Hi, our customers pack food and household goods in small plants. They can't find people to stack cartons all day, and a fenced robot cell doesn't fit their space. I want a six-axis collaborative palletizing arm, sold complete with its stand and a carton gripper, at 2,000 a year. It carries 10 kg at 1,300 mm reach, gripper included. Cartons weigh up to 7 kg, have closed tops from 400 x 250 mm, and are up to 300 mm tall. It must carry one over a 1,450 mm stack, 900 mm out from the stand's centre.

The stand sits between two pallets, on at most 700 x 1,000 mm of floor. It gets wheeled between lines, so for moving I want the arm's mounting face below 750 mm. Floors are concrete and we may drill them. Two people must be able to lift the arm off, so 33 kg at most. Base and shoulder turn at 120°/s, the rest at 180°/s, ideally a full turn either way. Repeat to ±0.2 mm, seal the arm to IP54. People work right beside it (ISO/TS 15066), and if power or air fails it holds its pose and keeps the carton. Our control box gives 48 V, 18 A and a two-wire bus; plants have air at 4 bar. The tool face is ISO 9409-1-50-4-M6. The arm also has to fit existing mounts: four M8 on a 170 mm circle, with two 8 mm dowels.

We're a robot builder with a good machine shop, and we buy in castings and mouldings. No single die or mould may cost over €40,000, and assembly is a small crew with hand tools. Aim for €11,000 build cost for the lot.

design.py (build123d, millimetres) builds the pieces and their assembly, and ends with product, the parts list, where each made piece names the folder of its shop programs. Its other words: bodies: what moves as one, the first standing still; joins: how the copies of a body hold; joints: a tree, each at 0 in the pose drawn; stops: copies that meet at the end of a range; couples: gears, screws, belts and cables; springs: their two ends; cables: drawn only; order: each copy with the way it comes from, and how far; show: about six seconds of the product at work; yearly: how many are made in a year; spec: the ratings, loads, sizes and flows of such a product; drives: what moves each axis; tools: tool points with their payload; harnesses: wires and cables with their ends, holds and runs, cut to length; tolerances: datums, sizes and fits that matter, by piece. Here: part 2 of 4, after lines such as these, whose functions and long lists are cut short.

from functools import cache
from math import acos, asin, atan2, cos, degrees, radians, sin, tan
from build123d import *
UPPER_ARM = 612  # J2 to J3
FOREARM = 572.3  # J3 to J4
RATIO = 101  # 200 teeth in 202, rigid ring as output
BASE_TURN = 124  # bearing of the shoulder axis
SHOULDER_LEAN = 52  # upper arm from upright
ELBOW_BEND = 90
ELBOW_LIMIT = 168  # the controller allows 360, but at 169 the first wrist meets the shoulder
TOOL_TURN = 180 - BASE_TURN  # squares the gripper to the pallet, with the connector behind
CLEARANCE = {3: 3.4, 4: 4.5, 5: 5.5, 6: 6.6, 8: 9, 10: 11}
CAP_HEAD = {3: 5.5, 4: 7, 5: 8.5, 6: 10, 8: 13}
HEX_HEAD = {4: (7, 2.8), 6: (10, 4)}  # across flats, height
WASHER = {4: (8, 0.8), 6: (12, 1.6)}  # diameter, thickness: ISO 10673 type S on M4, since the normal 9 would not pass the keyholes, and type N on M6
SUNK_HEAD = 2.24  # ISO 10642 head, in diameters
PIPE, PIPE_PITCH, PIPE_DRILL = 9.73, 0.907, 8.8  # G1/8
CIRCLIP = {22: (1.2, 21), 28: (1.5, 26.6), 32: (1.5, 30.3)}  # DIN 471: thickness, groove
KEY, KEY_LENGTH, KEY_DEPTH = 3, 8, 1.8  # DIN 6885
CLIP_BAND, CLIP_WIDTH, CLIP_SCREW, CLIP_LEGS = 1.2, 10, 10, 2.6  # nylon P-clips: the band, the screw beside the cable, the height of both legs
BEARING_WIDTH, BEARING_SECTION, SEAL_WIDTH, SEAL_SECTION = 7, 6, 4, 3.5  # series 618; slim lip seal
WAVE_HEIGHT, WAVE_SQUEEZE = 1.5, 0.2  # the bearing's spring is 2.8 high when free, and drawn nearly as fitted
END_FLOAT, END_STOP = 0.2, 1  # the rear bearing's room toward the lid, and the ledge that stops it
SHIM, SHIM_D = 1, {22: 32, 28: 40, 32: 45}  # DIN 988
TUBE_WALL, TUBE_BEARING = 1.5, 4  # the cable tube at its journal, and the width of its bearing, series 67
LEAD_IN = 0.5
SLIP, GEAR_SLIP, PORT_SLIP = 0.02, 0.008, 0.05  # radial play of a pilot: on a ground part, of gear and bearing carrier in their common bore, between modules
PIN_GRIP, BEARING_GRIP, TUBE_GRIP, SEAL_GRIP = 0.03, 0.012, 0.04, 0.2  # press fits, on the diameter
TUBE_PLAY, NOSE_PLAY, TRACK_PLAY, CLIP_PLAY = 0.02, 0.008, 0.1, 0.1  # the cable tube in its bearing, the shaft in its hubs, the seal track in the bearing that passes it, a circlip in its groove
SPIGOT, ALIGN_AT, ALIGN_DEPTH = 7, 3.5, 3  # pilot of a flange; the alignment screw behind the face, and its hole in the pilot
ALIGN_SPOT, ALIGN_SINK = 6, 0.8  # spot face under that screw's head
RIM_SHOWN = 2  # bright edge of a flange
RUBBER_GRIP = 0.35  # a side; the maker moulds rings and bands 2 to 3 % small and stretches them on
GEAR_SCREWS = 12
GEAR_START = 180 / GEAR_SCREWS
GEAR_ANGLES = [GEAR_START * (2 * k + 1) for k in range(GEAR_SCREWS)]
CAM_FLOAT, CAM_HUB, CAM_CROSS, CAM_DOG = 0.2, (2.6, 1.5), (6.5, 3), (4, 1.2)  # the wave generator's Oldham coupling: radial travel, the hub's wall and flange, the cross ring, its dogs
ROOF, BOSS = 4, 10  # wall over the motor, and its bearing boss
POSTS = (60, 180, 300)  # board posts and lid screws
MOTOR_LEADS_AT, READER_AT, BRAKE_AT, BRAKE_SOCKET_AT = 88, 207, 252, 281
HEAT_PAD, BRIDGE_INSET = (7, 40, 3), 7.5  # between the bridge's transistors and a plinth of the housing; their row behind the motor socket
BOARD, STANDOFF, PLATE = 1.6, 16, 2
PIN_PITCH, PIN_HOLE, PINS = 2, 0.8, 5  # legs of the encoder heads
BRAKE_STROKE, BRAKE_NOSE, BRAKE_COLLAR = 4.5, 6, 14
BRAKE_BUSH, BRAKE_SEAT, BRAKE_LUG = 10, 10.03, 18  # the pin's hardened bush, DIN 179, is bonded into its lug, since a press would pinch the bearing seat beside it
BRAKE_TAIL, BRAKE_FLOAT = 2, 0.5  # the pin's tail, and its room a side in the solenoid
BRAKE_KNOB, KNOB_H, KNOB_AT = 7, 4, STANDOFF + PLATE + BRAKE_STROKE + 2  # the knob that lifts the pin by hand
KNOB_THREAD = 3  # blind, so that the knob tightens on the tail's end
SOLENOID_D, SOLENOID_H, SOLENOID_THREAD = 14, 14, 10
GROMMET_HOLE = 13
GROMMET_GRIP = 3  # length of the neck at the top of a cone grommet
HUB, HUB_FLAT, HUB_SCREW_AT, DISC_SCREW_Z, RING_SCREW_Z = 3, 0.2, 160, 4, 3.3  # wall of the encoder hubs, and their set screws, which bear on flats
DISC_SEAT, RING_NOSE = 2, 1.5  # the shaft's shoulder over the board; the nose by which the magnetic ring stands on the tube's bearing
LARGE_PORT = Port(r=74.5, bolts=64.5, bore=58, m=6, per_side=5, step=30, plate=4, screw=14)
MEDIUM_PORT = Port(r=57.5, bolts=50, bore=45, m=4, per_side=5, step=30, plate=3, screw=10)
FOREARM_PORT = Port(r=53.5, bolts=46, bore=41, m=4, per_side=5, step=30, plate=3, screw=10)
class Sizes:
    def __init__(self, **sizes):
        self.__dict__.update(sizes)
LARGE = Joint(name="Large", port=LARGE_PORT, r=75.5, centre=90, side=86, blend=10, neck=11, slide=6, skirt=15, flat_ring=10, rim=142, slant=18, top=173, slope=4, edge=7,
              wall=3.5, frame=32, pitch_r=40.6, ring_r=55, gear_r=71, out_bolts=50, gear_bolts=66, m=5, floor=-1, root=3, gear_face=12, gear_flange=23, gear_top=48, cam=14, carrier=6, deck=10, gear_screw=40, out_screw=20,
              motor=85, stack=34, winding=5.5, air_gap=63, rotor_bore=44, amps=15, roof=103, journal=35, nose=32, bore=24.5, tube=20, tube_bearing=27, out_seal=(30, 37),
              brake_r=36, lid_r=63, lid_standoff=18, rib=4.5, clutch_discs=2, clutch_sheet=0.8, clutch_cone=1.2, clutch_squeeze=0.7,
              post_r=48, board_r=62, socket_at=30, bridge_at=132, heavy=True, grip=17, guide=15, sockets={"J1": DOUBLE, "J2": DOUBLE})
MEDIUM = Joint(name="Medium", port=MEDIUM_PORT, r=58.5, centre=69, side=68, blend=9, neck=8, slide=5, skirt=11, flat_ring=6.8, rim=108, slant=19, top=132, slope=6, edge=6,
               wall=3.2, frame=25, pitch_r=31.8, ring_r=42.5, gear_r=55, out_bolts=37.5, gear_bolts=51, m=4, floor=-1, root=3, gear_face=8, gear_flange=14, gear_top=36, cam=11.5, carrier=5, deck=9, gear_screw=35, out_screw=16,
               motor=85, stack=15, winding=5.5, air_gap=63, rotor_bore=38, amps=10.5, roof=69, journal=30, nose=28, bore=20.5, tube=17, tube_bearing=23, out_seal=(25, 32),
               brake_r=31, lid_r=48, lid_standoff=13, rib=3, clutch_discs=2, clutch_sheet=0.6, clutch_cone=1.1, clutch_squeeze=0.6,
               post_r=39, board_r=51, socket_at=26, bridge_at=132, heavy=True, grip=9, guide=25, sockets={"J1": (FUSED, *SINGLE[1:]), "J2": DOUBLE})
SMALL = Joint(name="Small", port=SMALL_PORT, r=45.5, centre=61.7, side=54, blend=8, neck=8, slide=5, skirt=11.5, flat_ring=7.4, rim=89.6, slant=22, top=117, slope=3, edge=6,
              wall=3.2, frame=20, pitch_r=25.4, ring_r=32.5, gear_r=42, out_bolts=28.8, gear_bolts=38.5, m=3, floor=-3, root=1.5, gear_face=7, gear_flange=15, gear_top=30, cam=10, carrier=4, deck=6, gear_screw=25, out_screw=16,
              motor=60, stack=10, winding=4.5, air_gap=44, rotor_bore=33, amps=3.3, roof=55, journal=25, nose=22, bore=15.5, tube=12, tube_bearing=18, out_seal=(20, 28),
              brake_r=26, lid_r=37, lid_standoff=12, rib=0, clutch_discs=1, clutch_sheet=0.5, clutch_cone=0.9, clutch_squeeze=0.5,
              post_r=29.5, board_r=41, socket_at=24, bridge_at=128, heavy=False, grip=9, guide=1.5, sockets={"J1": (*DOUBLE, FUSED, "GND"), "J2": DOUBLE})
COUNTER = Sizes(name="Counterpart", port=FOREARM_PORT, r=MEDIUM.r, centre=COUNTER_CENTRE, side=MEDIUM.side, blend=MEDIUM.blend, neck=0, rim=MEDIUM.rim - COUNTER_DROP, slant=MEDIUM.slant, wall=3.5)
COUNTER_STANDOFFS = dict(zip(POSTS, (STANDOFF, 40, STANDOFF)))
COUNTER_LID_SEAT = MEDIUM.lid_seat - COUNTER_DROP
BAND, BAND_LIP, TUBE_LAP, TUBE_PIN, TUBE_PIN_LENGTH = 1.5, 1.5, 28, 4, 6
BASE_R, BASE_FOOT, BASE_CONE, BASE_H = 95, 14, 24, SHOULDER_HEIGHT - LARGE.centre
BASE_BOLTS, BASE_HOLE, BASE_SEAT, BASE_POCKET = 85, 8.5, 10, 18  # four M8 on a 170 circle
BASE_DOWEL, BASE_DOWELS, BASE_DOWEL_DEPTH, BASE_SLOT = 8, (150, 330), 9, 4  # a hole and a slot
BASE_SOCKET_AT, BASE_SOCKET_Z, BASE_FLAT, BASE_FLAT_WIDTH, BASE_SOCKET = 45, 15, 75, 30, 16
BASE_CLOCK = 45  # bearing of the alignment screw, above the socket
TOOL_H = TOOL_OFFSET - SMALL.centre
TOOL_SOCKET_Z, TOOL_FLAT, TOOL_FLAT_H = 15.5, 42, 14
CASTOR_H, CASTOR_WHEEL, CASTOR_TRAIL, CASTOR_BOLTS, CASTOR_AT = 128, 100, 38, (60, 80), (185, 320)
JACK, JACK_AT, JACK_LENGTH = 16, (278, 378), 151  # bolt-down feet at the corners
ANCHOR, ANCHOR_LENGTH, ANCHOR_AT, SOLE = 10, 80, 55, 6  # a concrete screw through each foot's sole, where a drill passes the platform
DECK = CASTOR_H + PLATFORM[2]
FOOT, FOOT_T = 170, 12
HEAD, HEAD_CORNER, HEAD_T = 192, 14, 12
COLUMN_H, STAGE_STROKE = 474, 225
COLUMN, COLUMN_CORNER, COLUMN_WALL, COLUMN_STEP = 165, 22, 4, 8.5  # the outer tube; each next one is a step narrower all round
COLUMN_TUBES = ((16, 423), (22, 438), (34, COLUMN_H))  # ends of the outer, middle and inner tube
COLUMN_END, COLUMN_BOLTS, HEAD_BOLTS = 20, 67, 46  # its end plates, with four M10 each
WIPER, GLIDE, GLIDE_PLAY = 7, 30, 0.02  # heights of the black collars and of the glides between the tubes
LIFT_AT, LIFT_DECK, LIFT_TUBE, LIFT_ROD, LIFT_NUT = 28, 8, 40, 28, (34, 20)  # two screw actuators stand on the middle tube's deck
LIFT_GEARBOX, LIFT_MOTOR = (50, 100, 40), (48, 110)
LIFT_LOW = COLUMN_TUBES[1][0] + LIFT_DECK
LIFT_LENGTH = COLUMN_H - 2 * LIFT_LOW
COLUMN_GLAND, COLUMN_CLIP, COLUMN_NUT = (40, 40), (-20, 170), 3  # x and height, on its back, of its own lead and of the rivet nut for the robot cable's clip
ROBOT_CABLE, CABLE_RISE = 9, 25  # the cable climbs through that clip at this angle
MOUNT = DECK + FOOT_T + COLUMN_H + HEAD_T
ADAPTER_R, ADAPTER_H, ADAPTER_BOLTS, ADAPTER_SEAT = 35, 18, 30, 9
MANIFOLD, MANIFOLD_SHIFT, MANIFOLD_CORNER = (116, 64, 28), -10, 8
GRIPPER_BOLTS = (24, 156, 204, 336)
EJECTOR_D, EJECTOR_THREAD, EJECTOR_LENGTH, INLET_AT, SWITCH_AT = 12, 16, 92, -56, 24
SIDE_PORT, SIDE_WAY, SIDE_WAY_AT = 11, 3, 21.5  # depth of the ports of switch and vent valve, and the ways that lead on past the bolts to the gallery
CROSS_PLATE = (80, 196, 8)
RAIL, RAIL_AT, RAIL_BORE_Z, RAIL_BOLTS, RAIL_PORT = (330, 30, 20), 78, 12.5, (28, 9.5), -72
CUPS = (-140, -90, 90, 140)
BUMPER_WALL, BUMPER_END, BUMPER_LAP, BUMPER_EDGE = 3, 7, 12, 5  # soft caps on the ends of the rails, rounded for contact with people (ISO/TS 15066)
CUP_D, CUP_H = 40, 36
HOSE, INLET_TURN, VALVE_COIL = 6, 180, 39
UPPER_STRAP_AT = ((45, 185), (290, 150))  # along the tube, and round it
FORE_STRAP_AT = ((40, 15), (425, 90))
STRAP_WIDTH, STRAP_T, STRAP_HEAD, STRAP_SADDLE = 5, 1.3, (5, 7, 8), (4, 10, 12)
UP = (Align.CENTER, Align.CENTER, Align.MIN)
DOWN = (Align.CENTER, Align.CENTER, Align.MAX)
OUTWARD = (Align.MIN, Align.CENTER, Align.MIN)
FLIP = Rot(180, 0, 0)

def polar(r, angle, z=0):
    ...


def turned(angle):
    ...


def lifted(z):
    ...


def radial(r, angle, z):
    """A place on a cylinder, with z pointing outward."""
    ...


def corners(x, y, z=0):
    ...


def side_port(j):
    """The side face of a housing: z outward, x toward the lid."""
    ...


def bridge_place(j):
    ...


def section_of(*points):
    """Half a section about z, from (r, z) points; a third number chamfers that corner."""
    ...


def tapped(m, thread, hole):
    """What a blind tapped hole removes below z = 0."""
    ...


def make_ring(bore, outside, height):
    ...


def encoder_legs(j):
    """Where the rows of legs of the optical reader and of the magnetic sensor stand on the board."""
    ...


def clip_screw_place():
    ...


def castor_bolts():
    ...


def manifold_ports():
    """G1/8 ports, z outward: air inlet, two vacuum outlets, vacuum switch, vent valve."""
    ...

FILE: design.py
def ejector_mouth():
    return radial(MANIFOLD[0] / 2 + MANIFOLD_SHIFT, 0, 0)


def make_gripper_manifold():
    with BuildPart() as block:
        with Locations((MANIFOLD_SHIFT, 0, 0)):
            Box(*MANIFOLD)
        fillet(block.edges().filter_by(Axis.Z), MANIFOLD_CORNER)
        with Locations(*[polar(ADAPTER_BOLTS, a) for a in GRIPPER_BOLTS]):
            Hole(CLEARANCE[5] / 2)
        with Locations(ejector_mouth()):  # thread, vacuum gallery, and the seat of the ejector's nozzle end
            Cylinder(EJECTOR_THREAD / 2, 12, align=DOWN, mode=Mode.SUBTRACT)
            Cylinder(EJECTOR_THREAD / 2 - 0.75, EJECTOR_LENGTH - 20, align=DOWN, mode=Mode.SUBTRACT)
            Cylinder(EJECTOR_D / 2, MANIFOLD[0] - 7, align=DOWN, mode=Mode.SUBTRACT)
        for place, depth in zip(manifold_ports(), (MANIFOLD[2] / 2, *[MANIFOLD[1] / 2] * 2, *[SIDE_PORT] * 2)):
            with Locations(place):
                Cylinder(PIPE / 2, 7.5, align=DOWN, mode=Mode.SUBTRACT)
                Cylinder(PIPE_DRILL / 2, depth, align=DOWN, mode=Mode.SUBTRACT)
        with Locations(*[Pos(x, 0, 0) * radial(0, 90, 0) for x in (SIDE_WAY_AT, -SIDE_WAY_AT)]):
            Cylinder(SIDE_WAY / 2, MANIFOLD[1] / 2, align=UP, mode=Mode.SUBTRACT)
    return block.part


def make_gripper_plate():
    with BuildPart() as plate:
        with BuildSketch():
            RectangleRounded(*CROSS_PLATE[:2], 6)
            with Locations(*[polar(ADAPTER_BOLTS, a) for a in GRIPPER_BOLTS]):
                Circle(3, mode=Mode.SUBTRACT)
            with GridLocations(0, 2 * RAIL_AT, 1, 2), Locations(*corners(*RAIL_BOLTS)):
                Circle(3, mode=Mode.SUBTRACT)
        extrude(amount=CROSS_PLATE[2])
    return plate.part


def rail_section():
    with BuildSketch() as profile:
        RectangleRounded(*RAIL[1:], 2, align=(Align.CENTER, Align.MIN))
        with Locations((0, RAIL_BORE_Z)):
            Circle(PIPE_DRILL / 2, mode=Mode.SUBTRACT)  # vacuum channel
    return profile.sketch


def make_suction_rail():
    with BuildPart() as rail:
        extrude(Plane.YZ * rail_section(), amount=RAIL[0] / 2, both=True)
        with Locations(*[radial(RAIL[0] / 2, a, RAIL_BORE_Z) for a in (0, 180)]):
            Hole(PIPE / 2, 10)
        with Locations(*[(x, 0, 0) for x in CUPS]):
            Hole(PIPE / 2, 9.5)
            Hole(PIPE_DRILL / 2, RAIL_BORE_Z)
        with Locations((RAIL_PORT, 0, RAIL[2])):
            Hole(PIPE / 2, 7)
            Hole(PIPE_DRILL / 2, 9)
        with Locations(*corners(*RAIL_BOLTS, RAIL[2])):
            add(tapped(5, 10, 13), mode=Mode.SUBTRACT)
    return rail.part


def make_rail_bumper():
    """It is stretched over the rail's end, which lies on z = 0, and over the screw plug; x runs down the rail's height."""
    _, wide, high = RAIL
    with BuildPart() as bumper:
        with BuildSketch(Plane.XY.offset(-BUMPER_LAP)):
            RectangleRounded(high + 2 * BUMPER_WALL, wide + 2 * BUMPER_WALL, BUMPER_EDGE + 1)
        extrude(amount=BUMPER_LAP + BUMPER_END)
        fillet(bumper.edges().group_by(Axis.Z)[-1], BUMPER_EDGE)
        with BuildSketch():
            RectangleRounded(high - 2 * RUBBER_GRIP, wide - 2 * RUBBER_GRIP, 2 - RUBBER_GRIP)
        extrude(amount=-BUMPER_LAP, mode=Mode.SUBTRACT)
        with Locations((high / 2 - RAIL_BORE_Z, 0)):
            Cylinder(7.1, 3.2, align=UP, mode=Mode.SUBTRACT)
    return bumper.part


# ---------------------------------------------------------------- bought: strain wave unit, hat type
def roller_race(j):
    """Radius and height of the crossed rollers' circle, and their diameter."""
    return j.ring_r + 0.2, (j.gear_flange + j.gear_top) / 2 + 0.5, j.m + 0.5


def make_gear_outer_ring(j):
    r, z, d = roller_race(j)
    vee, top = 0.73 * d, j.gear_top - 2
    with BuildPart() as ring:
        revolve(section_of((r + 0.2, j.gear_flange), (j.gear_r - GEAR_SLIP, j.gear_flange, 0.3), (j.gear_r - GEAR_SLIP, top), (r + 0.2, top), (r + 0.2, z + vee - 0.2), (r + vee, z), (r + 0.2, z - vee + 0.2)), Axis.Z)
        with PolarLocations(j.gear_bolts, GEAR_SCREWS, GEAR_START):
            Hole(CLEARANCE[j.m] / 2)
    return ring.part


def make_gear_rollers(j):
    r, z, d = roller_race(j)
    with BuildPart() as rollers:
        for start, lean in ((0, 45), (10, -45)):
            with Locations((0, 0, z)), PolarLocations(r, 18, start):
                Cylinder(d / 2, d - 0.3, rotation=(0, lean, 0))
    return rollers.part


def make_flexspline(j):  # drawn round and without teeth
    cup, rim = j.pitch_r - 0.6, j.ring_r + 1
    with BuildPart() as hat:
        revolve(section_of((cup, j.gear_face + 3), (j.pitch_r, j.gear_face + 3), (j.pitch_r, j.gear_top - 2), (j.gear_r - GEAR_SLIP, j.gear_top - 2), (j.gear_r - GEAR_SLIP, j.gear_top, 0.3),
                           (rim, j.gear_top), (rim, j.gear_top - 1.4), (cup, j.gear_top - 1.4)), Axis.Z)
        with PolarLocations(j.gear_bolts, GEAR_SCREWS, GEAR_START):
            Hole(CLEARANCE[j.m] / 2)
    return hat.part


def make_circular_spline(j):
    r, z, d = roller_race(j)
    vee, top = 0.73 * d, j.gear_top - 3
    with BuildPart() as ring:
        revolve(section_of((j.pilot_r, j.gear_face), (j.ring_r, j.gear_face, 0.3), (j.ring_r, z - vee + 0.2), (r - vee, z), (j.ring_r, z + vee - 0.2), (j.ring_r, top), (j.pitch_r + 1.5, top),
                           (j.pitch_r + 1.5, j.cam_top), (j.pitch_r + 0.2, j.cam_top), (j.pitch_r + 0.2, j.gear_face + 2.5), (j.pilot_r, j.gear_face + 2.5)), Axis.Z)
        with Locations((0, 0, j.gear_face)), PolarLocations(j.out_bolts, GEAR_SCREWS, GEAR_START):
            Hole(j.m / 2, 9)
    return ring.part


def coupling_dogs(j, angle):
    """Two dogs of the Oldham coupling, on one diameter."""
    inner, outer = j.nose / 2 + CAM_HUB[0] + 2 * CAM_FLOAT, j.nose / 2 + CAM_CROSS[0] - CAM_FLOAT
    with BuildSketch() as dogs:
        with PolarLocations((inner + outer) / 2, 2, angle):
            Rectangle(outer - inner, CAM_DOG[0])
    return dogs.sketch


def make_coupling_hub(j):
    """It is keyed to the motor shaft; a lip keeps cam and cross ring on it."""
    bore, sleeve, rim, under = j.nose / 2, j.nose / 2 + CAM_HUB[0], j.nose / 2 + CAM_CROSS[0], j.cam - CAM_HUB[1]
    with BuildPart() as hub:
        revolve(section_of((bore, 0), (sleeve + 1.5, 0), (sleeve + 1.5, 1), (sleeve, 1), (sleeve, under), (rim, under), (rim, j.cam), (bore, j.cam, 0.3)), Axis.Z)
        extrude(lifted(under) * coupling_dogs(j, 0), amount=-CAM_DOG[1])
        Box(bore + KEY - KEY_DEPTH + 0.2, KEY, j.cam, align=OUTWARD, mode=Mode.SUBTRACT)
    return hub.part


def make_coupling_ring(j):
    rim, high = j.nose / 2 + CAM_CROSS[0], CAM_CROSS[1]
    with BuildPart() as ring:
        add(make_ring(j.nose + 2 * (CAM_HUB[0] + CAM_FLOAT), 2 * rim, high))
        Box(CAM_DOG[0], 2 * rim + 2, CAM_DOG[1], align=UP, mode=Mode.SUBTRACT)
        with Locations(lifted(high)):
            Box(2 * rim + 2, *CAM_DOG, align=DOWN, mode=Mode.SUBTRACT)
    return ring.part


def make_wave_generator(j):
    """The cam and its thin bearing float on the coupling, and centre themselves in the flexspline."""
    r, bore, room, floor = j.pitch_r - 0.8, j.nose / 2 + CAM_HUB[0] + CAM_FLOAT, j.nose / 2 + CAM_CROSS[0] + 2 * CAM_FLOAT, j.cam - CAM_HUB[1] - CAM_CROSS[1]
    with BuildPart() as cam:
        revolve(section_of((bore, 1.15), (r - 5, 1.15), (r - 5, 2), (r - 1.5, 2), (r - 1.5, 1), (r, 1), (r, j.cam - 1), (r - 1.5, j.cam - 1), (r - 1.5, j.cam - 2), (r - 5, j.cam - 2), (r - 5, j.cam),
                           (room, j.cam), (room, floor), (bore, floor)), Axis.Z)
        extrude(lifted(floor) * coupling_dogs(j, 90), amount=CAM_DOG[1])
    return cam.part


# ---------------------------------------------------------------- bought: frameless motor, 18 slots and 16 poles
def make_stator(j):
    with BuildPart() as stack:
        add(make_ring(j.air_gap, j.motor, j.stack))
        with PolarLocations(j.air_gap / 2, 18):
            Box(2.4, 1.2, j.stack, align=UP, mode=Mode.SUBTRACT)
    return stack.part


def make_windings(j):
    inner, outer = j.air_gap / 2 + 1.3, j.motor / 2 - 2.2
    with BuildPart() as coils:
        for root, tip in ((0, -j.winding), (j.stack, j.stack + j.winding)):
            revolve(section_of((inner, root), (outer, root), (outer, tip, 1.2), (inner, tip, 1.2)), Axis.Z)
            with Locations((0, 0, tip)), PolarLocations((inner + outer) / 2, 18):
                Box(outer - inner + 2, 1, 1.5 * j.winding, mode=Mode.SUBTRACT)
    return coils.part


def make_rotor(j):
    with BuildPart() as rotor:
        add(make_ring(j.rotor_bore, j.air_gap - 1.2, j.stack))
        with PolarLocations(j.air_gap / 2, 16):
            Box(6, 0.6, j.stack, align=UP, mode=Mode.SUBTRACT)
    return rotor.part


# ---------------------------------------------------------------- bought: bearings, seals and small parts
def ball_track(r, width):  # balls, cage and shields are drawn as one with the outer ring
    return [(r - deep * width, z * width) for deep, z in ((0, 0.3), (0.1, 0.42), (0.1, 0.58), (0, 0.7))]


def make_bearing_inner(bore, outside, w):
    r, land = bore / 2, bore / 2 + (outside - bore) / 6
    with BuildPart() as ring:
        revolve(section_of((r, 0, 0.2), (land, 0), *ball_track(land, w), (land, w), (r, w, 0.2)), Axis.Z)
    return ring.part


def make_bearing_outer(bore, outside, w):
    r, shield, race = outside / 2, bore / 2 + (outside - bore) / 6 + 0.1, outside / 2 - (outside - bore) / 5
    with BuildPart() as ring:
        revolve(section_of((shield, 0.4), (race, 0.4), (race, 0), (r, 0, 0.2), (r, w, 0.2), (race, w), (race, w - 0.4), (shield, w - 0.4), *ball_track(shield, w)[::-1]), Axis.Z)
    return ring.part


def make_shaft_seal(bore, outside):
    """The lip faces the grease, at z = 0."""
    r, case = bore / 2, (outside + SEAL_GRIP) / 2
    with BuildPart() as seal:
        revolve(section_of((r - 0.2, 0.6), (r + 0.9, 0.6), (r + 1.6, 3), (r + 2.5, 3), (r + 2.5, 0), (case, 0, 0.3), (case, SEAL_WIDTH), (r + 1, SEAL_WIDTH), (r - 0.2, 1.2)), Axis.Z)
    return seal.part


def make_wave_spring(j):
    sheet, bore, outside = 0.5, 2 * j.bearing_r - 6, 2 * (j.bearing_r - END_STOP) - 0.4
    wave = (WAVE_HEIGHT + WAVE_SQUEEZE - sheet) / 2
    edges = [Edge.make_spline([polar(d / 2, a, wave + wave * cos(radians(4 * a))) for a in range(0, 360, 9)], periodic=True) for d in (bore, outside)]
    with BuildPart() as spring:
        extrude(Face.make_surface_from_curves(*edges), amount=sheet, dir=(0, 0, 1))
    return spring.part


def make_circlip(d):
    thickness, groove = CIRCLIP[d]
    with BuildPart() as clip:
        with BuildSketch():
            with Locations((0.5, 0)):
                Circle(groove / 2 + 2.8)
            with Locations((-groove / 2 - 1.8, 0)):
                RectangleRounded(4.6, 11, 1.5)
                Rectangle(10, 3, mode=Mode.SUBTRACT)
                with GridLocations(0, 7, 1, 2):
                    Circle(1, mode=Mode.SUBTRACT)
            Circle(groove / 2, mode=Mode.SUBTRACT)
        extrude(amount=thickness)
    return clip.part


def make_key():
    with BuildPart() as key:
        with BuildSketch():
            SlotOverall(KEY_LENGTH, KEY)
        extrude(amount=KEY)
    return key.part


def make_solenoid():
    """It stands on z = 0; its threaded nose passes the board."""
    way = BRAKE_TAIL / 2 + BRAKE_FLOAT
    with BuildPart() as body:
        revolve(section_of((2.55, -4.1), (SOLENOID_THREAD / 2, -4.1), (SOLENOID_THREAD / 2, 0), (SOLENOID_D / 2, 0), (SOLENOID_D / 2, SOLENOID_H, 0.5), (way, SOLENOID_H), (way, 12.5), (2.55, 12.5)), Axis.Z)
    return body.part


def make_brake_pin():
    """Drawn lifted; its collar drops between the star's arms. Only the bush guides it: its tail floats in the hollow plunger, and is threaded for the knob."""
    nose, collar, tail, top = BRAKE_NOSE / 2 - 0.03, BRAKE_COLLAR / 2, BRAKE_TAIL / 2, KNOB_AT + KNOB_THREAD
    with BuildPart() as pin:
        revolve(section_of((0, -17.5), (nose, -17.5, 0.5), (nose, -7.6), (collar, -7.6, 0.3), (collar, -4.1), (tail, -4.1), (tail, 5.5), (2.05, 5.5), (2.05, 6.5), (tail, 6.5),
                           (tail, top, 0.2), (0, top)), Axis.Z)
        fillet(pin.edges().filter_by(GeomType.CIRCLE).filter_by(lambda e: abs(e.radius - nose) < 0.001).sort_by(Axis.Z)[-1], 0.4)
    return pin.part


def make_brake_knob():
    with BuildPart() as knob:
        revolve(section_of((BRAKE_TAIL / 2, 0), (BRAKE_KNOB / 2, 0, 0.3), (BRAKE_KNOB / 2, KNOB_H, 0.8), (0, KNOB_H), (0, KNOB_THREAD), (BRAKE_TAIL / 2, KNOB_THREAD)), Axis.Z)
    return knob.part


def make_brake_bush():
    with BuildPart() as bush:
        revolve(section_of((BRAKE_NOSE / 2, 0), (BRAKE_BUSH / 2, 0, LEAD_IN), (BRAKE_BUSH / 2, BOSS), (BRAKE_NOSE / 2, BOSS, LEAD_IN)), Axis.Z)
    return bush.part


def make_brake_plunger():
    with BuildPart() as plunger:
        with Locations(lifted(-4.1)):
            Cylinder(2.5, 9.55, align=UP)
        Hole(BRAKE_TAIL / 2 + BRAKE_FLOAT)
    return plunger.part


def make_heat_pad():
    with BuildPart() as pad:
        Box(*HEAT_PAD, align=UP)
    return pad.part


def make_nut(d, flats, height):
    with BuildPart() as nut:
        with BuildSketch():
            RegularPolygon(flats / 2, 6, major_radius=False)
            Circle(d / 2, mode=Mode.SUBTRACT)
        extrude(amount=height)
    return nut.part


def make_encoder_disc(j):
    r = j.disc_bore / 2
    with BuildPart() as disc:
        revolve(section_of((r, DISC_SEAT, 0.2), (r + HUB, DISC_SEAT), (r + HUB, 6), (j.disc_r, 6), (j.disc_r, 6.6), (r + 2, 6.6), (r + 2, 7), (r, 7)), Axis.Z)
        with Locations(radial(0, 0, DISC_SCREW_Z)):
            Cylinder(1, r + HUB, align=UP, mode=Mode.SUBTRACT)
    return disc.part


def make_encoder_reader():
    """It looks up at the disc's underside across 1.5, on a row of legs at the origin."""
    with BuildPart() as reader:
        with Locations((-7, 0, 0)):
            Box(10, 12, 4.5, align=OUTWARD)
        chamfer(reader.edges().filter_by(Axis.Z), 1)
        with GridLocations(0, PIN_PITCH, 1, PINS):
            Cylinder(0.3, BOARD + 0.8, align=DOWN)
    return reader.part


def make_magnet_ring(j):
    r, rim = j.tube / 2, j.disc_r
    with BuildPart() as ring:
        revolve(section_of((r, -RING_NOSE, 0.2), (r + 0.9, -RING_NOSE), (r + 0.9, 0), (rim, 0), (rim, 2), (rim - 2, 2), (rim - 2, 1.2), (r + HUB, 1.2), (r + HUB, 5.3), (r, 5.3)), Axis.Z)
        with Locations(radial(0, 0, RING_SCREW_Z)):
            Cylinder(1, r + HUB, align=UP, mode=Mode.SUBTRACT)
    return ring.part


def make_magnet_sensor():
    """It stands beside the magnetic ring's rim; disc and ring pass it from above."""
    with BuildPart() as sensor:
        Box(3, 11, 11.5, align=UP)
        with GridLocations(0, PIN_PITCH, 1, PINS):
            Cylinder(0.3, BOARD + 0.8, align=DOWN)
    return sensor.part


def make_grommet(hole, bore):
    r, lip = hole / 2, hole / 2 + 1.2
    with BuildPart() as grommet:
        revolve(section_of((bore / 2, -1.5, 0.6), (lip, -1.5, 0.8), (lip, 0), (r, 0), (r, PLATE), (lip, PLATE), (lip, PLATE + 1.5, 0.8), (bore / 2, PLATE + 1.5, 0.6)), Axis.Z)
    return grommet.part


def make_cone_grommet(bore, grip):
    """The wires pass the plate loosely, and are held in the cone's neck, grip over the plate's underside."""
    r, lip, way, neck = GROMMET_HOLE / 2, GROMMET_HOLE / 2 + 1.2, bore / 2 + 2.4, (grip - GROMMET_GRIP / 2, grip + GROMMET_GRIP / 2)
    with BuildPart() as grommet:
        revolve(section_of((way, -1.5, 0.6), (lip, -1.5, 0.8), (lip, 0), (r, 0), (r, PLATE), (lip, PLATE), (lip, PLATE + 1.5, 0.5), (way + 2, PLATE + 1.5),
                           (bore / 2 + 1.8, neck[1]), (bore / 2, neck[1], 0.4), (bore / 2, neck[0]), (way, PLATE)), Axis.Z)
    return grommet.part


def make_wire_clip(bore):
    """A P-clip: the wires pass along y, and the screw stands at +x."""
    loop, bend, end = (bore + CLIP_BAND) / 2, 1 + CLIP_BAND / 2, CLIP_SCREW + CLIP_WIDTH / 2
    centre, upper = loop + CLIP_BAND / 2, CLIP_LEGS - CLIP_BAND / 2
    fall = degrees(asin((centre - upper - bend) / (loop + bend)))
    knee = (loop + bend) * cos(radians(fall))
    with BuildPart() as clip:
        with BuildLine(Plane.XZ) as path:
            Line((end, CLIP_BAND / 2), (0, CLIP_BAND / 2))
            CenterArc((0, centre), loop, -90, -270 - fall)
            CenterArc((knee, upper + bend), bend, 180 - fall, 90 + fall)
            Line((knee, upper), (end, upper))
        with BuildSketch(Plane((end, 0, CLIP_BAND / 2), (0, 1, 0), (-1, 0, 0))):
            Rectangle(CLIP_WIDTH, CLIP_BAND)
        sweep(path=path.line)
        with Locations((CLIP_SCREW, 0)):
            Hole(2.2)
        fillet(clip.edges().filter_by(Axis.Z).group_by(Axis.X)[-1], 0.4 * CLIP_WIDTH)
    return clip.part


# ---------------------------------------------------------------- bought: fasteners
def hex_socket(flats, z):
    with BuildSketch(Plane.XY.offset(z)) as socket:
        RegularPolygon(flats / 2, 6, major_radius=False)
    return socket.sketch


def make_cap_screw(m, length):
    head = CAP_HEAD.get(m, 16) / 2
    with BuildPart() as screw:
        revolve(section_of((0, -length), (m / 2, -length, 0.12 * m), (m / 2, 0), (head, 0), (head, m, 0.08 * m), (0, m)), Axis.Z)
        extrude(hex_socket(0.8 * m, m), amount=-0.55 * m, mode=Mode.SUBTRACT)
    return screw.part


def make_sunk_screw(m, length):
    head = SUNK_HEAD * m / 2
    with BuildPart() as screw:
        revolve(section_of((0, -length), (m / 2, -length, 0.1 * m), (m / 2, m / 2 - head), (head, 0), (0, 0)), Axis.Z)
        extrude(hex_socket(0.6 * m, 0), amount=-0.44 * m, mode=Mode.SUBTRACT)
    return screw.part


def make_button_screw():
    with BuildPart() as screw:
        revolve(section_of((0, -8), (1.5, -8, 0.36), (1.5, 0), (2.85, 0), (2.85, 0.25), (2.6, 0.66), (1.9, 1.3), (1.2, 1.65), (0, 1.65)), Axis.Z)
        extrude(hex_socket(2, 1.65), amount=-1, mode=Mode.SUBTRACT)
    return screw.part


def make_set_screw(m, length):
    with BuildPart() as screw:
        revolve(section_of((0, -length), (m / 2, -length, 0.12 * m), (m / 2, 0), (0, 0)), Axis.Z)
        extrude(hex_socket(m / 2, 0), amount=-0.6 * m, mode=Mode.SUBTRACT)
    return screw.part


def make_flange_screw(port):
    """Hexagon screw with a captive washer."""
    (flats, high), (washer, thick) = HEX_HEAD[port.m], WASHER[port.m]
    with BuildPart() as screw:
        revolve(section_of((0, -port.screw), (port.m / 2, -port.screw, 0.5), (port.m / 2, 0), (washer / 2, 0), (washer / 2, thick), (0, thick)), Axis.Z)
        extrude(hex_socket(flats, thick), amount=high)
    return screw.part


def make_standoff(length):
    with BuildPart() as standoff:
        extrude(hex_socket(5.5, 0), amount=length)
        Cylinder(1.5, 6, align=DOWN)
        with Locations((0, 0, length)):
            Hole(1.5, 7)
    return standoff.part


def make_lid_standoff(j):
    return make_nut(3, 5.5, j.lid_standoff)


def make_pin(d, length):
    with BuildPart() as pin:
        Cylinder(d / 2, length, align=UP)
        chamfer(pin.edges().filter_by(GeomType.CIRCLE), 0.08 * d)
    return pin.part


def make_socket(thread, depth, flats, nose, reach, pins):
    """Round panel connector; its hexagon seats on z = 0."""
    with BuildPart() as socket:
        extrude(hex_socket(flats, 0), amount=2.5)
        Cylinder(thread / 2, depth, align=DOWN)
        Cylinder(nose / 2, reach, align=UP)
        with Locations((0, 0, reach)):
            Hole(nose / 2 - 1, 5)
            with PolarLocations(nose / 4, pins):
                Cylinder(nose / 25, 5, align=DOWN)
    return socket.part


def make_cable_plug(nose, d, length):
    with BuildPart() as plug:
        revolve(section_of((nose / 2, 0), (d / 2, 0, 0.5), (d / 2, 0.35 * length), (0.42 * d, 0.35 * length), (0.42 * d, 0.75 * length), (0.3 * d, length), (0, length), (0, 6), (nose / 2, 6)), Axis.Z)
    return plug.part


# ---------------------------------------------------------------- bought: lifting column
def column_section(*insets):
    """The outer tube's outline, set in all round; a second inset makes it hollow."""
    with BuildSketch() as profile:
        for inset, mode in zip(insets, (Mode.ADD, Mode.SUBTRACT)):
            RectangleRounded(COLUMN - 2 * inset, COLUMN - 2 * inset, max(COLUMN_CORNER - inset, 1), mode=mode)
    return profile.sketch


def column_back(x, z):
    """A place on the outer tube's back: z outward, y down."""
    return Location((x, COLUMN / 2, z), (-90, 0, 0))


def make_column_floor():
    with BuildPart() as floor:
        extrude(column_section(0), amount=COLUMN_TUBES[0][0])
        extrude(column_section(COLUMN_WALL), amount=COLUMN_END)
        with Locations(*corners(COLUMN_BOLTS, COLUMN_BOLTS)):
            Hole(5)
    return floor.part


def column_tube(stage):
    (low, high), inset = COLUMN_TUBES[stage], stage * COLUMN_STEP
    with BuildPart() as tube:
        extrude(lifted(low) * column_section(inset, inset + COLUMN_WALL), amount=high - low)
    return tube.part


def make_outer_tube():
    with BuildPart() as tube:
        add(column_tube(0))
        with Locations(column_back(*COLUMN_CLIP)):
            Cylinder(5, COLUMN_NUT, align=UP)
            Hole(2, COLUMN_WALL)
    return tube.part


def make_middle_tube():
    with BuildPart() as tube:
        add(column_tube(1))
        extrude(lifted(LIFT_LOW) * column_section(COLUMN_STEP), amount=-LIFT_DECK)
        with Locations((-LIFT_AT, LIFT_AT)):
            Hole(LIFT_ROD / 2 + 1)
    return tube.part


def make_inner_tube():
    with BuildPart() as tube:
        add(column_tube(2))
        extrude(lifted(COLUMN_H) * column_section(2 * COLUMN_STEP), amount=-COLUMN_END)
        with Locations(*corners(HEAD_BOLTS, HEAD_BOLTS, COLUMN_H)):
            Hole(5, COLUMN_END)
    return tube.part


def make_column_collar(stage):
    """It caps a tube, on z = 0, and wipes and guides the next one."""
    inset, bore = stage * COLUMN_STEP, (stage + 1) * COLUMN_STEP - GLIDE_PLAY
    with BuildPart() as collar:
        extrude(column_section(inset - 0.5, bore), amount=WIPER)
        fillet(collar.faces().sort_by(Axis.Z)[-1].outer_wire().edges(), 2)
        extrude(column_section(inset + COLUMN_WALL, bore), amount=-GLIDE)
    return collar.part


def make_column_glide(stage):  # the preloaded pads round a tube's lower end are drawn as one ring
    with BuildPart() as glide:
        extrude(column_section((stage - 1) * COLUMN_STEP + COLUMN_WALL + GLIDE_PLAY, stage * COLUMN_STEP), amount=GLIDE)
    return glide.part


def make_lift_actuator():
    """Gearbox on z = 0, motor and guide tube. Its self-locking screw, end switches and coiled lead are not drawn."""
    beside = (0, (LIFT_GEARBOX[1] - LIFT_GEARBOX[0]) / 2)
    with BuildPart() as actuator:
        with BuildSketch(), Locations(beside):
            RectangleRounded(*LIFT_GEARBOX[:2], 12)
        extrude(amount=LIFT_GEARBOX[2])
        Cylinder(LIFT_TUBE / 2, LIFT_LENGTH, align=UP)
        with Locations((0, 2 * beside[1], LIFT_GEARBOX[2])):
            Cylinder(LIFT_MOTOR[0] / 2, LIFT_MOTOR[1], align=UP)
        with Locations(lifted(LIFT_GEARBOX[2])):
            Cylinder(LIFT_NUT[0] / 2 + 0.1, LIFT_NUT[1] + STAGE_STROKE, align=UP, mode=Mode.SUBTRACT)
            Cylinder(LIFT_ROD / 2 + 0.1, LIFT_LENGTH, align=UP, mode=Mode.SUBTRACT)
    return actuator.part


def make_lift_rod():
    with BuildPart() as rod:
        with Locations(lifted(LIFT_GEARBOX[2])):
            Cylinder(LIFT_NUT[0] / 2, LIFT_NUT[1], align=UP)
            Cylinder(LIFT_ROD / 2, LIFT_LENGTH - LIFT_GEARBOX[2] + LIFT_LOW - COLUMN_END, align=UP)
        Hole(LIFT_ROD / 2 - 3)
    return rod.part


def make_column_gland():
    with BuildPart() as gland:
        extrude(hex_socket(19, 0), amount=4)
        extrude(hex_socket(19, 7), amount=11)
        revolve(section_of((0, 0), (8, 0), (8, 25, 3), (0, 25)), Axis.Z)
    return gland.part


# ---------------------------------------------------------------- bought: castors and feet
def make_castor_fork():
    """The plate's top lies on z = 0; the wheel trails toward -y."""
    axle = (-CASTOR_TRAIL, CASTOR_WHEEL / 2 - CASTOR_H)
    with BuildPart() as fork:
        with BuildSketch(Plane.YZ):
            Polygon((28, -13), (-32, -13), (axle[0] - 13, axle[1]), (axle[0] + 12, axle[1] - 5), align=None)
            with Locations(axle):
                Circle(13.5)
        extrude(amount=22.5, both=True)
        with Locations((0, 0, -16)):
            Box(40, 200, CASTOR_H, align=DOWN, mode=Mode.SUBTRACT)
        with Locations(Location((0, *axle), (0, 90, 0))):
            Cylinder(5, 46.5)
        Cylinder(32, 13, align=DOWN)
        with BuildSketch():
            RectangleRounded(85, 100, 8)
            with GridLocations(*CASTOR_BOLTS, 2, 2):
                Circle(CLEARANCE[8] / 2, mode=Mode.SUBTRACT)
        extrude(amount=-3)
    return fork.part


def make_castor_wheel():
    r = CASTOR_WHEEL / 2
    with BuildPart() as wheel:
        revolve(section_of((5.05, -19.8), (14, -19.8), (16, -8), (34, -8), (36, -16), (r, -16), (r, 16), (36, 16), (34, 8), (16, 8), (14, 19.8), (5.05, 19.8)), Axis.Z)
        fillet(wheel.edges().filter_by(GeomType.CIRCLE).group_by(SortBy.RADIUS)[-1], 6)
    return wheel.part


def make_levelling_foot():
    """The stud turns in a steel sole, whose anchor lug points toward +x."""
    with BuildPart() as foot:
        with BuildSketch():
            Circle(30)
            SlotCenterPoint((ANCHOR_AT / 2, 0), (ANCHOR_AT, 0), 36)
            with Locations((ANCHOR_AT, 0)):
                Circle(ANCHOR / 2 + 1.5, mode=Mode.SUBTRACT)
        extrude(amount=SOLE)
        revolve(section_of((0, SOLE), (28, SOLE), (14, 17), (JACK / 2, 17), (JACK / 2, JACK_LENGTH, 1), (0, JACK_LENGTH)), Axis.Z)
        extrude(hex_socket(22, 17), amount=9)
    return foot.part


def make_floor_anchor():  # it is driven on site; its length in the concrete is left off
    with BuildPart() as anchor:
        revolve(section_of((0, -SOLE), (ANCHOR / 2, -SOLE), (ANCHOR / 2, 0), (ANCHOR, 0), (ANCHOR, 2, 0.5), (0, 2)), Axis.Z)
        extrude(hex_socket(15, 2), amount=8)
    return anchor.part


# ---------------------------------------------------------------- bought: vacuum parts
def make_cup_fitting():
    with BuildPart() as fitting:
        extrude(hex_socket(14, 0), amount=-5)
        Cylinder(PIPE / 2, 7.5, align=UP)
        Cylinder(4, 12, align=DOWN)
        Hole(2)
    return fitting.part

def make_suction_cup():
    wall = 2.4
    outside = [(6.4, -5), (6.4, -12), (18.4, -18.8), (18.4, -20.2), (11.2, -27), (CUP_D / 2, -CUP_H)]
    with BuildPart() as cup:
        revolve(section_of(*outside, *[(r - wall, z) for r, z in reversed(outside)]), Axis.Z)
    return cup.part


def make_ejector():
    """Cartridge with its silencer: air enters at the far end and draws through the side windows, whose non-return flaps are drawn open."""
    with BuildPart() as ejector:
        revolve(section_of((1, -EJECTOR_LENGTH), (EJECTOR_D / 2, -EJECTOR_LENGTH, 1), (EJECTOR_D / 2, -9), (EJECTOR_THREAD / 2, -9), (EJECTOR_THREAD / 2, 0), (10, 0), (10, 52, 1.5), (4, 52), (4, -60), (1, -75)), Axis.Z)
        with Locations(radial(0, 90, -48), radial(0, 90, -24)):
            Cylinder(2.5, EJECTOR_THREAD, mode=Mode.SUBTRACT)
    return ejector.part


def make_push_fitting():
    with BuildPart() as fitting:
        extrude(hex_socket(13, 0), amount=9)
        Cylinder(PIPE / 2, 5.5, align=DOWN)
        Cylinder(5.5, 14, align=UP)
        Hole(2)
    return fitting.part


def make_push_elbow():
    """The hose leaves toward +x, 14 above the seat."""
    with BuildPart() as elbow:
        extrude(hex_socket(13, 0), amount=5)
        Cylinder(PIPE / 2, 5.5, align=DOWN)
        Cylinder(5.5, 14, align=UP)
        with Locations(radial(-7, 0, 14)):
            Cylinder(6.5, 27, align=UP)
        with Locations(radial(-3, 0, 14)):
            Cylinder(2.5, 23, align=UP, mode=Mode.SUBTRACT)
        Cylinder(2, 28, mode=Mode.SUBTRACT)
    return elbow.part


def make_air_valve():
    """An angle valve with its coil toward -y. It is drawn open, as it is without current."""
    with BuildPart() as valve:
        add(make_push_elbow())
        with Locations((0, -4, 14)):
            Box(15, VALVE_COIL - 4, 15, align=(Align.CENTER, Align.MAX, Align.CENTER))
    return valve.part


def make_screw_plug():
    with BuildPart() as plug:
        Cylinder(7, 3, align=UP)
        Cylinder(PIPE / 2, 8, align=DOWN)
        extrude(hex_socket(5, 3), amount=-5, mode=Mode.SUBTRACT)
    return plug.part


def make_vacuum_switch():
    with BuildPart() as switch:
        extrude(hex_socket(14, 0), amount=5)
        Cylinder(PIPE / 2, 5.5, align=DOWN)
        with Locations((0, 0, 5)):
            Cylinder(8, 22, align=UP)
        Cylinder(1.5, 11, mode=Mode.SUBTRACT)
    return switch.part


def make_vent_valve():
    with BuildPart() as valve:
        extrude(hex_socket(14, 0), amount=5)
        Cylinder(PIPE / 2, 5.5, align=DOWN)
        with Locations((0, 0, 5)):
            Box(15, 15, 20, align=UP)
        Cylinder(1.5, 11, mode=Mode.SUBTRACT)
    return valve.part


def make_hose_strap(tube):
    """A strap round a tube, with a saddle and an eye for the air hose at +x, and its head opposite."""
    eye = tube / 2 + STRAP_T + HOSE / 2
    with BuildPart() as strap:
        with BuildSketch():
            Circle(tube / 2 + STRAP_T)
            with Locations((eye, 0)):
                Circle(HOSE / 2 + STRAP_T)
        extrude(amount=STRAP_WIDTH / 2, both=True)
        for angle, block in ((0, STRAP_SADDLE), (180, STRAP_HEAD)):
            with Locations(turned(angle) * Pos(tube / 2 + block[0] / 2 - 0.4, 0, 0)):
                Box(*block)
        Hole(tube / 2)
        with Locations((eye, 0, 0)):
            Hole(HOSE / 2)
    return strap.part


# ---------------------------------------------------------------- the chain of frames, from the base out
LIFT = lifted(DECK + FOOT_T)
LIFT_GLAND = LIFT * column_back(*COLUMN_GLAND)
CABLE_CLIP = LIFT * column_back(*COLUMN_CLIP) * lifted(COLUMN_NUT) * turned(180 - CABLE_RISE)
BASE = lifted(MOUNT)
WIRE_CLIP = BASE * clip_screw_place()
OUTPUT_1 = BASE * lifted(BASE_H) * turned(BASE_CLOCK)
HOUSING_1 = BASE * lifted(BASE_H) * turned(BASE_TURN)
OUTPUT_2 = HOUSING_1 * side_port(LARGE)
HOUSING_2 = OUTPUT_2 * turned(-SHOULDER_LEAN)
UPPER = HOUSING_2 * side_port(LARGE)
HOUSING_3 = HOUSING_2 * Pos(UPPER_ARM, 0, LARGE.centre - MEDIUM.centre) * turned(180)
ELBOW = HOUSING_3 * turned(180 - ELBOW_BEND) * FLIP
OUTPUT_3 = ELBOW * turned(180) * FLIP
FORE = ELBOW * side_port(COUNTER)
HOUSING_4 = ELBOW * Pos(FOREARM, 0, COUNTER.centre - SMALL.centre) * turned(180)
OUTPUT_4 = HOUSING_4 * turned(90 - SHOULDER_LEAN - ELBOW_BEND)
HOUSING_5 = OUTPUT_4 * side_port(SMALL).inverse()
OUTPUT_5 = HOUSING_5 * turned(-90)
HOUSING_6 = OUTPUT_5 * side_port(SMALL).inverse()
OUTPUT_6 = HOUSING_6 * turned(TOOL_TURN)
TOOL = OUTPUT_6 * lifted(-TOOL_H)
GRIPPER = TOOL * turned(-90)
BLOCK = GRIPPER * lifted(-ADAPTER_H - MANIFOLD[2] / 2)
CROSS = BLOCK * lifted(-MANIFOLD[2] / 2 - CROSS_PLATE[2])
RAILS = [CROSS * Pos(0, y, -RAIL[2]) for y in (RAIL_AT, -RAIL_AT)]
RAIL_ELBOWS = [rail * Pos(RAIL_PORT, 0, RAIL[2]) for rail in RAILS]
INLET = BLOCK * manifold_ports()[0] * turned(INLET_TURN)
BASE_CONNECTOR = BASE * radial(BASE_FLAT, BASE_SOCKET_AT, BASE_SOCKET_Z)
TOOL_CONNECTOR = TOOL * radial(TOOL_FLAT, 0, TOOL_SOCKET_Z)
UPPER_STRAPS = [UPPER * lifted(z) * turned(a) for z, a in UPPER_STRAP_AT]
FORE_STRAPS = [FORE * lifted(z) * turned(a) for z, a in FORE_STRAP_AT]

# name, size, the housing's frame and body, the output's frame and body
AXES = [("base", LARGE, HOUSING_1, "link 1", OUTPUT_1, "link 0"), ("shoulder", LARGE, HOUSING_2, "link 2", OUTPUT_2, "link 1"),
        ("elbow", MEDIUM, HOUSING_3, "link 2", OUTPUT_3, "link 3"), ("wrist 1", SMALL, HOUSING_4, "link 3", OUTPUT_4, "link 4"),
        ("wrist 2", SMALL, HOUSING_5, "link 4", OUTPUT_5, "link 5"), ("wrist 3", SMALL, HOUSING_6, "link 5", OUTPUT_6, "link 6")]
# At full stretch 10 kg ask 236 N m of the shoulder and 108 of the elbow, which the motors' 3.5 and 1.6 N m lift without end.
# Their gears are of the high-torque series, in the same sizes: they bear 281 and 140 N m as a cycle's mean, and 433 and 204 repeatedly
RATINGS = {LARGE: (245, 330, 120), MEDIUM: (112, 150, 180), SMALL: (35, 56, 180)}  # motor x ratio x 0.7, peak N m, degrees a second
LIFT_FORCE, LIFT_SPEED = 1500, 40  # each stage of the column; the loaded arm asks 550 N, and 500 more of the glides at full stretch

# ---------------------------------------------------------------- copies, joins and order of assembly
# All screws in metal but those of the lids take thread locker, and all pipe threads sealant; neither is listed as a join
places, bodies = {}, {"stand": []}
joins, joints, couples, drives, stops, springs, order = [], [], [], [], [], [], []
ABOVE, BELOW = (0, 0, 1), (0, 0, -1)


def point(frame, *at):
    return [round(v, 3) for v in (frame * Pos(*at or (0, 0, 0))).position]


def way(frame, along=ABOVE):
    return [round(v, 6) for v in (frame * Pos(*along)).position - frame.position]


def fit(piece, body, *where):
    """Places copies of a piece on a body, and gives their names."""
    known = places.setdefault(piece, [])
    names = [f"{piece}-{len(known) + k + 1}" for k in range(len(where))]
    known += where
    bodies.setdefault(body, []).extend(names)
    return names


def join(these, those, how):
    joins.extend([a, b, how] for a in these for b in those)


def put(names, frame=None, along=ABOVE, travel=200):
    return {"put": names, "from": way(frame, along), "travel": travel} if frame else {"put": names}


def group(name, *steps):
    order.append({"group": name, "steps": list(steps)})
    return ["@" + name]


def flange_screws(port, frame, body):
    screws = fit(f"Flange screw M{port.m}", body, *[frame * Pos(polar(port.bolts, a, port.plate)) * turned(a + 30) for a in port.angles])
    return put(screws, frame, travel=30)


def twist_on(names, port, frame, body, along):
    """The screws' heads pass the keyholes, the module turns to its stop, and the alignment screw locks it."""
    # The flange screws stand slack until then and are tightened with a flat spanner, the rings pushed aside; the order shows them tight from the start
    order.append({**put(names, frame, along, 150), "turn": {"at": point(frame), "axis": way(frame, along), "angle": -port.twist}})
    seat = frame * radial(port.r - ALIGN_SINK, 0, -ALIGN_AT)
    order.append(put(fit(f"Alignment screw M3x{port.align}", body, seat), seat, travel=40))


def build_joint(name, j, case, body, out, link):
    """One servo module, built on the bench."""
    size, rotor, brake, slip = j.name, name + " rotor", name + " brake", name + " clutch"
    at, spun = lambda z: case * lifted(z), case * turned(HUB_SCREW_AT)
    housing = fit(f"{size} housing", body, case)

    # motor, from the output side
    stator = fit(f"{size} motor stator", body, at(j.stack_low))
    windings = fit(f"{size} motor windings", body, at(j.stack_low))
    preload = fit(f"{size} bearing wave spring", body, at(j.roof + BEARING_WIDTH - WAVE_SQUEEZE / 2))
    shaft = fit(f"{size} motor shaft", rotor, spun)
    magnets = fit(f"{size} motor rotor", rotor, at(j.stack_low))
    inner = fit(f"{size} bearing inner ring", rotor, at(j.front_bearing), at(j.roof))
    outer = fit(f"{size} bearing outer ring", body, at(j.front_bearing), at(j.roof))
    carrier = fit(f"{size} bearing carrier", body, case)
    seal = fit(f"{size} shaft seal", body, at(j.seal_at))
    key = fit("Parallel key", rotor, spun * radial(j.nose / 2 - KEY_DEPTH, 0, j.cam_low + j.cam / 2))
    steady = [fit(f"{size} tube bearing {side} ring", owner, at(j.shaft_top - TUBE_BEARING))[0] for side, owner in (("outer", rotor), ("inner", link))]
    spindle = group(name + " shaft", put(shaft), put(steady, case), put(magnets, case, BELOW), put([inner[0], outer[0]], case, BELOW), put([inner[1], outer[1]], case))
    cover = group(name + " carrier", put(carrier), put(seal, case))

    # gear and output
    race = fit(f"{size} gear outer ring", body, case)
    rollers = fit(f"{size} gear crossed rollers", body, case)
    flexspline = fit(f"{size} flexspline", body, case)
    spline = fit(f"{size} circular spline", link, out)
    cam = fit(f"{size} wave generator", rotor, spun * lifted(j.cam_low))
    coupling = fit(f"{size} Oldham hub", rotor, spun * lifted(j.cam_low)) + fit(f"{size} Oldham ring", rotor, spun * lifted(j.cam_top - CAM_HUB[1] - CAM_CROSS[1]))
    gear_screws = fit(f"Cap screw M{j.m}x{j.gear_screw}", body, *[case * Pos(polar(j.gear_bolts, a, j.gear_flange)) * FLIP for a in GEAR_ANGLES])
    clips = fit(f"{size} circlip", rotor, at(j.cam_low - CIRCLIP[j.nose][0]), at(j.clip_at))
    flat_ring = fit(f"{size} flat ring", body, at(j.slide))
    slide_ring = fit(f"{size} slide ring", link, out * lifted(RIM_SHOWN))
    flange = fit(f"{size} output flange", link, out)
    tube = fit(f"{size} cable tube", link, spun)
    out_screws = fit(f"Cap screw M{j.m}x{j.out_screw}", link, *[out * Pos(polar(j.out_bolts, a, j.floor)) * FLIP for a in GEAR_ANGLES])
    end_seal = fit(f"{size} output seal", link, out * lifted(j.well_top) * FLIP)
    guide = fit(f"{size} wire guide", link, out * lifted(-SPIGOT))
    output = group(name + " output", put(flange), put(end_seal, out), put(tube, out), put(guide, out, BELOW))

    # brake
    shims = fit(f"{size} brake washer", rotor, at(j.star_at - SHIM), at(j.clip_at - SHIM))
    star = fit(f"{size} brake wheel", slip, at(j.star_at) * turned(BRAKE_AT))
    clutch = fit(f"{size} brake spring", rotor, *[at(j.clip_at - SHIM + j.clutch_squeeze / 2 - k * j.clutch_sheet) * FLIP for k in reversed(range(j.clutch_discs))])
    bush = fit("Brake bush", body, case * Pos(polar(j.brake_r, BRAKE_AT, j.roof)))
    coil_at = case * Pos(polar(j.brake_r, BRAKE_AT, j.board_top)) * turned(BRAKE_AT + 30)
    coil = fit("Brake solenoid", body, coil_at)
    pin = fit("Brake pin", brake, coil_at)
    plunger = fit("Brake plunger", brake, coil_at)
    knob = fit("Brake knob", brake, coil_at * lifted(KNOB_AT))
    spring = fit("Brake pin spring", body, coil_at * lifted(6.5))
    nut = fit("Solenoid nut", body, coil_at * lifted(-BOARD) * FLIP)

    # board, encoders and cover plate
    board = fit(f"{size} drive board", body, at(j.board_at))
    reader = fit("Motor encoder reader", body, at(j.board_top) * encoder_legs(j)[0])
    sensor = fit("Output encoder sensor", body, at(j.board_top) * encoder_legs(j)[1])
    disc = fit(f"{size} motor encoder disc", rotor, at(j.board_top) * turned(HUB_SCREW_AT))
    ring = fit(f"{size} output encoder ring", link, at(j.magnet_at) * turned(HUB_SCREW_AT))
    seats = [spun * radial(r - HUB_FLAT + HUB, 0, z) for r, z in ((j.disc_bore / 2 - SLIP, j.board_top + DISC_SCREW_Z), ((j.tube - TUBE_PLAY) / 2, j.magnet_at + RING_SCREW_Z))]
    hub_screws = [put(fit(f"Hub screw M2x{HUB}", owner, seat), seat, travel=6) for owner, seat in zip((rotor, link), seats)]
    standoffs = fit(f"Standoff M3x{STANDOFF}", body, *[case * Pos(polar(j.post_r, a, j.board_top)) for a in POSTS])
    plate = fit(f"{size} cover plate", body, at(j.plate_at))
    lid_posts = fit(f"{size} lid standoff", body, *[case * Pos(polar(j.lid_r, a, j.plate_at + PLATE)) * turned(a + 30) for a in POSTS])
    post_screws = fit("Cap screw M3x6", body, *[case * Pos(polar(j.lid_r, a, j.plate_at)) * FLIP for a in POSTS])
    plate_screws = fit("Cap screw M3x6", body, *[case * Pos(polar(j.post_r, a, j.plate_at + PLATE)) for a in POSTS])
    grommet = fit("Supply grommet" if j is LARGE else "Narrow grommet" if name == "wrist 3" else "Wide grommet", body, at(j.plate_at))
    relief = fit("Supply edge grommet" if j.heavy else "Edge grommet", body, case * Pos(j.relief_r, 0, j.plate_at))
    pad = fit("Thermal pad", body, at(j.board_at - HEAT_PAD[2]) * bridge_place(j)) if j.heavy else []
    electronics = group(name + " board", put(board), put(coil, case), put(nut, case, BELOW), put(pin + plunger + spring, case, BELOW), put(knob, case), put(reader + sensor, case))
    shield = group(name + " plate", put(plate), put(lid_posts, case), put(post_screws, case, BELOW), put(grommet + relief, case))

    # The bonded front bearing takes the wave generator's thrust of up to 210 N both ways; the rear outer ring floats on its spring, with a ledge behind it should that bond fail.
    # Gear and carrier centre in one bore. At the limits of all fits, and with its overhang, the shaft's nose lies 0.14 off the gear's axis; the Oldham coupling takes up 0.2.
    for these, those, how in ((stator + pad + bush, housing, "glue"), (magnets, shaft, "glue"), (inner + steady[:1], shaft, "press"), (flange, tube, "press"), (outer[:1], carrier, "glue"), (seal, carrier, "press"),
                              (end_seal, flange, "press"), (guide, tube, "press"), (flat_ring, housing, "press"), (reader + sensor, board, "solder"), (clips, shaft, "snap")):
        join(these, those, how)
    carried = int(body.split()[-1]) > int(link.split()[-1])  # the housing turns on its own output
    swing = [ELBOW_BEND - ELBOW_LIMIT, ELBOW_BEND + ELBOW_LIMIT] if name == "elbow" else [-360, 360]
    axis = {"at": point(case), "axis": way(case)}
    joints.append({"name": name, "type": "hinge", "on": link if carried else body, "moves": body if carried else link, **axis, "range": swing})
    joints.append({"name": rotor, "type": "hinge", "on": body, "moves": rotor, **axis})
    joints.append({"name": slip, "type": "hinge", "on": rotor, "moves": slip, "at": point(at(j.star_at)), "axis": way(case), "holds_by": clutch[:1] + star})
    # The spring drops the brake pin and the solenoid lifts it
    joints.append({"name": brake, "type": "slide", "on": body, "moves": brake, "at": point(coil_at), "axis": way(case, BELOW), "range": [0, BRAKE_STROKE]})
    stops.extend([{"joint": brake, "at": 0, "between": pin + coil}, {"joint": brake, "at": BRAKE_STROKE, "between": pin + housing}])
    springs.append({"copy": spring[0], "from": [body, point(coil_at, 0, 0, 12.5)], "to": [brake, point(coil_at, 0, 0, 6.5)]})
    couples.append({"follows": rotor, "drive": name, "ratio": -RATIO if carried else RATIO, "between": cam + (flexspline if carried else spline), "unit": True})
    drives.append({"joint": name, "by": stator + magnets, **dict(zip(("rated", "peak", "speed"), RATINGS[j])), "brake": True})

    from_below = [stator + windings, preload, spindle, cover]
    gear = [race + rollers + flexspline + spline + cam + coupling, gear_screws, clips[:1], flat_ring, slide_ring, output, out_screws]
    from_above = [shims[:1], star, *[[disc] for disc in clutch], shims[1:], clips[1:] + pad, electronics, disc, ring]
    module = group(name, put(housing), put(bush, case), *[put(names, case, BELOW) for names in from_below], {"put": key, "path": [way(spun, (4, 0, 0)), way(case, (0, 0, -40))]},
                   *[put(names, case, BELOW) for names in gear], *[put(names, case) for names in from_above], *hub_screws,
                   *[put(names, case) for names in (standoffs, shield, plate_screws)], flange_screws(j.port, case * side_port(j), body))
    return Sizes(name=name, j=j, case=case, body=body, module=module, board=board[0], grommet=grommet[0], windings=windings[0], coil=coil[0], relief=relief[0])


def build_tube(name, body, near, near_end, far, far_end, length):
    tube_at = near * lifted(near_end.shoulder)
    tube = fit(name, body, tube_at)
    steps = [put(tube)]
    for frame, end, z in ((near, near_end, TUBE_LAP / 2), (far, far_end, length - TUBE_LAP / 2)):
        flange = fit(f"{end.name} tube flange", body, frame)
        seat = tube_at * radial(end.tube / 2 - TUBE_PIN_LENGTH, 0, z)
        pin = fit("Tube pin", body, seat)
        band = fit(f"{end.name} screw band", body, frame * lifted(RIM_SHOWN))
        join(flange, tube, "glue")
        join(pin + band, flange, "press")  # the band is stretched on
        steps += [put(flange, frame, BELOW), put(pin, seat), put(band, frame, BELOW)]
    return group(name.lower(), *steps)


def screwed_clip(piece, body, seat):
    return [put(fit(piece, body, seat * Pos(0, -CLIP_SCREW) * turned(90)), seat), put(fit("Cap screw M4x8", body, seat * lifted(CLIP_LEGS)), seat)]


def build_column():
    """Both actuators ride on the middle tube: one pushes down on the floor, the other up on the inner tube."""
    stages = ("stand", "column middle", "link 0")
    unit = fit("Column floor", "stand", LIFT) + fit("Column gland", "stand", LIFT_GLAND)
    for name, body in zip(("outer", "middle", "inner"), stages):
        unit += fit(f"Column {name} tube", body, LIFT)
    for k, (name, seat) in enumerate((("lower", Pos(-LIFT_AT, LIFT_AT, LIFT_LOW + LIFT_LENGTH) * FLIP), ("upper", Pos(LIFT_AT, -LIFT_AT, LIFT_LOW)))):
        actuator = fit("Column actuator", stages[1], LIFT * seat) + fit("Column push rod", stages[2 * k], LIFT * seat)
        unit += actuator + fit(f"Column {name} collar", stages[k], LIFT * lifted(COLUMN_TUBES[k][1])) + fit(f"Column {name} glide", stages[k + 1], LIFT * lifted(COLUMN_TUBES[k + 1][0]))
        joints.append({"name": f"{name} lift", "type": "slide", "on": stages[k], "moves": stages[k + 1], "at": point(LIFT, 0, 0, COLUMN_TUBES[k][1]), "axis": ABOVE, "range": [0, STAGE_STROKE]})
        stops.extend({"joint": f"{name} lift", "at": at, "between": actuator} for at in (0, STAGE_STROKE))
        drives.append({"joint": f"{name} lift", "by": actuator, "rated": LIFT_FORCE, "peak": LIFT_FORCE, "speed": LIFT_SPEED, "brake": True})
    return unit


def build_stand():
    floor, deck = Location(), lifted(CASTOR_H)
    order.append(put(fit("Platform", "stand", deck)))
    for x, y, _ in corners(*CASTOR_AT):  # the castors roll and swivel only with the feet raised, and have no joints here
        fork = fit("Castor fork", "stand", Pos(x, y, CASTOR_H) * turned(90))
        wheel = fit("Castor wheel", "stand", Location((x + CASTOR_TRAIL, y, CASTOR_WHEEL / 2), (90, 0, 0)))
        order.append(put(fork + wheel, floor, BELOW))
    order.append(put(fit("Cap screw M8x12", "stand", *[Pos(x, y, CASTOR_H - 3) * FLIP for x, y in castor_bolts()]), floor, BELOW))
    feet = [Pos(at) * turned(90 if at[1] > 0 else -90) for at in corners(*JACK_AT)]
    for k, foot in enumerate(feet):
        jack = group(f"foot {k + 1}", put(fit("Levelling foot", "stand", foot) + fit("Floor anchor", "stand", foot * Pos(ANCHOR_AT, 0, SOLE))), put(fit(f"Lock nut M{JACK}", "stand", foot * deck * FLIP), floor))
        order.append(put(jack, floor, BELOW))
    order.append(put(fit("Column foot", "stand", lifted(DECK)), floor))
    order.append(put(build_column(), floor))
    order.append(put(fit("Cap screw M10x55", "stand", *[Pos(p) * FLIP for p in corners(COLUMN_BOLTS, COLUMN_BOLTS, CASTOR_H)]), floor, BELOW))
    order.extend(screwed_clip("Cable clip", "stand", CABLE_CLIP))
    head = fit("Head plate", "link 0", lifted(MOUNT - HEAD_T))
    head_screws = fit("Sunk screw M10x30", "link 0", *map(Pos, corners(HEAD_BOLTS, HEAD_BOLTS, MOUNT)))
    dowels = fit("Base dowel", "link 0", *[Pos(polar(BASE_BOLTS, a, MOUNT - 10)) for a in BASE_DOWELS])
    join(dowels, head, "press")
    base = group("base flange", put(fit("Base flange", "link 0", BASE)), put(fit("Base connector", "link 0", BASE_CONNECTOR), BASE_CONNECTOR),
                 *screwed_clip("Wire clip", "link 0", WIRE_CLIP), flange_screws(LARGE_PORT, OUTPUT_1, "link 0"))
    screws = fit("Cap screw M8x20", "link 0", *[Pos(polar(BASE_BOLTS, a, MOUNT + BASE_SEAT)) for a in range(0, 360, 90)])
    order.extend(put(names, floor) for names in (head, head_screws, dowels, base, screws))


def build_counterpart():
    standoffs = [fit(f"Standoff M3x{h}", "link 3", ELBOW * Pos(polar(MEDIUM.lid_r, a, COUNTER_LID_SEAT - h)))[0] for a, h in COUNTER_STANDOFFS.items()]
    return group("counterpart", put(fit("Elbow counterpart", "link 3", ELBOW)), put(standoffs, ELBOW), flange_screws(MEDIUM_PORT, OUTPUT_3, "link 3"), flange_screws(FOREARM_PORT, FORE, "link 3"))
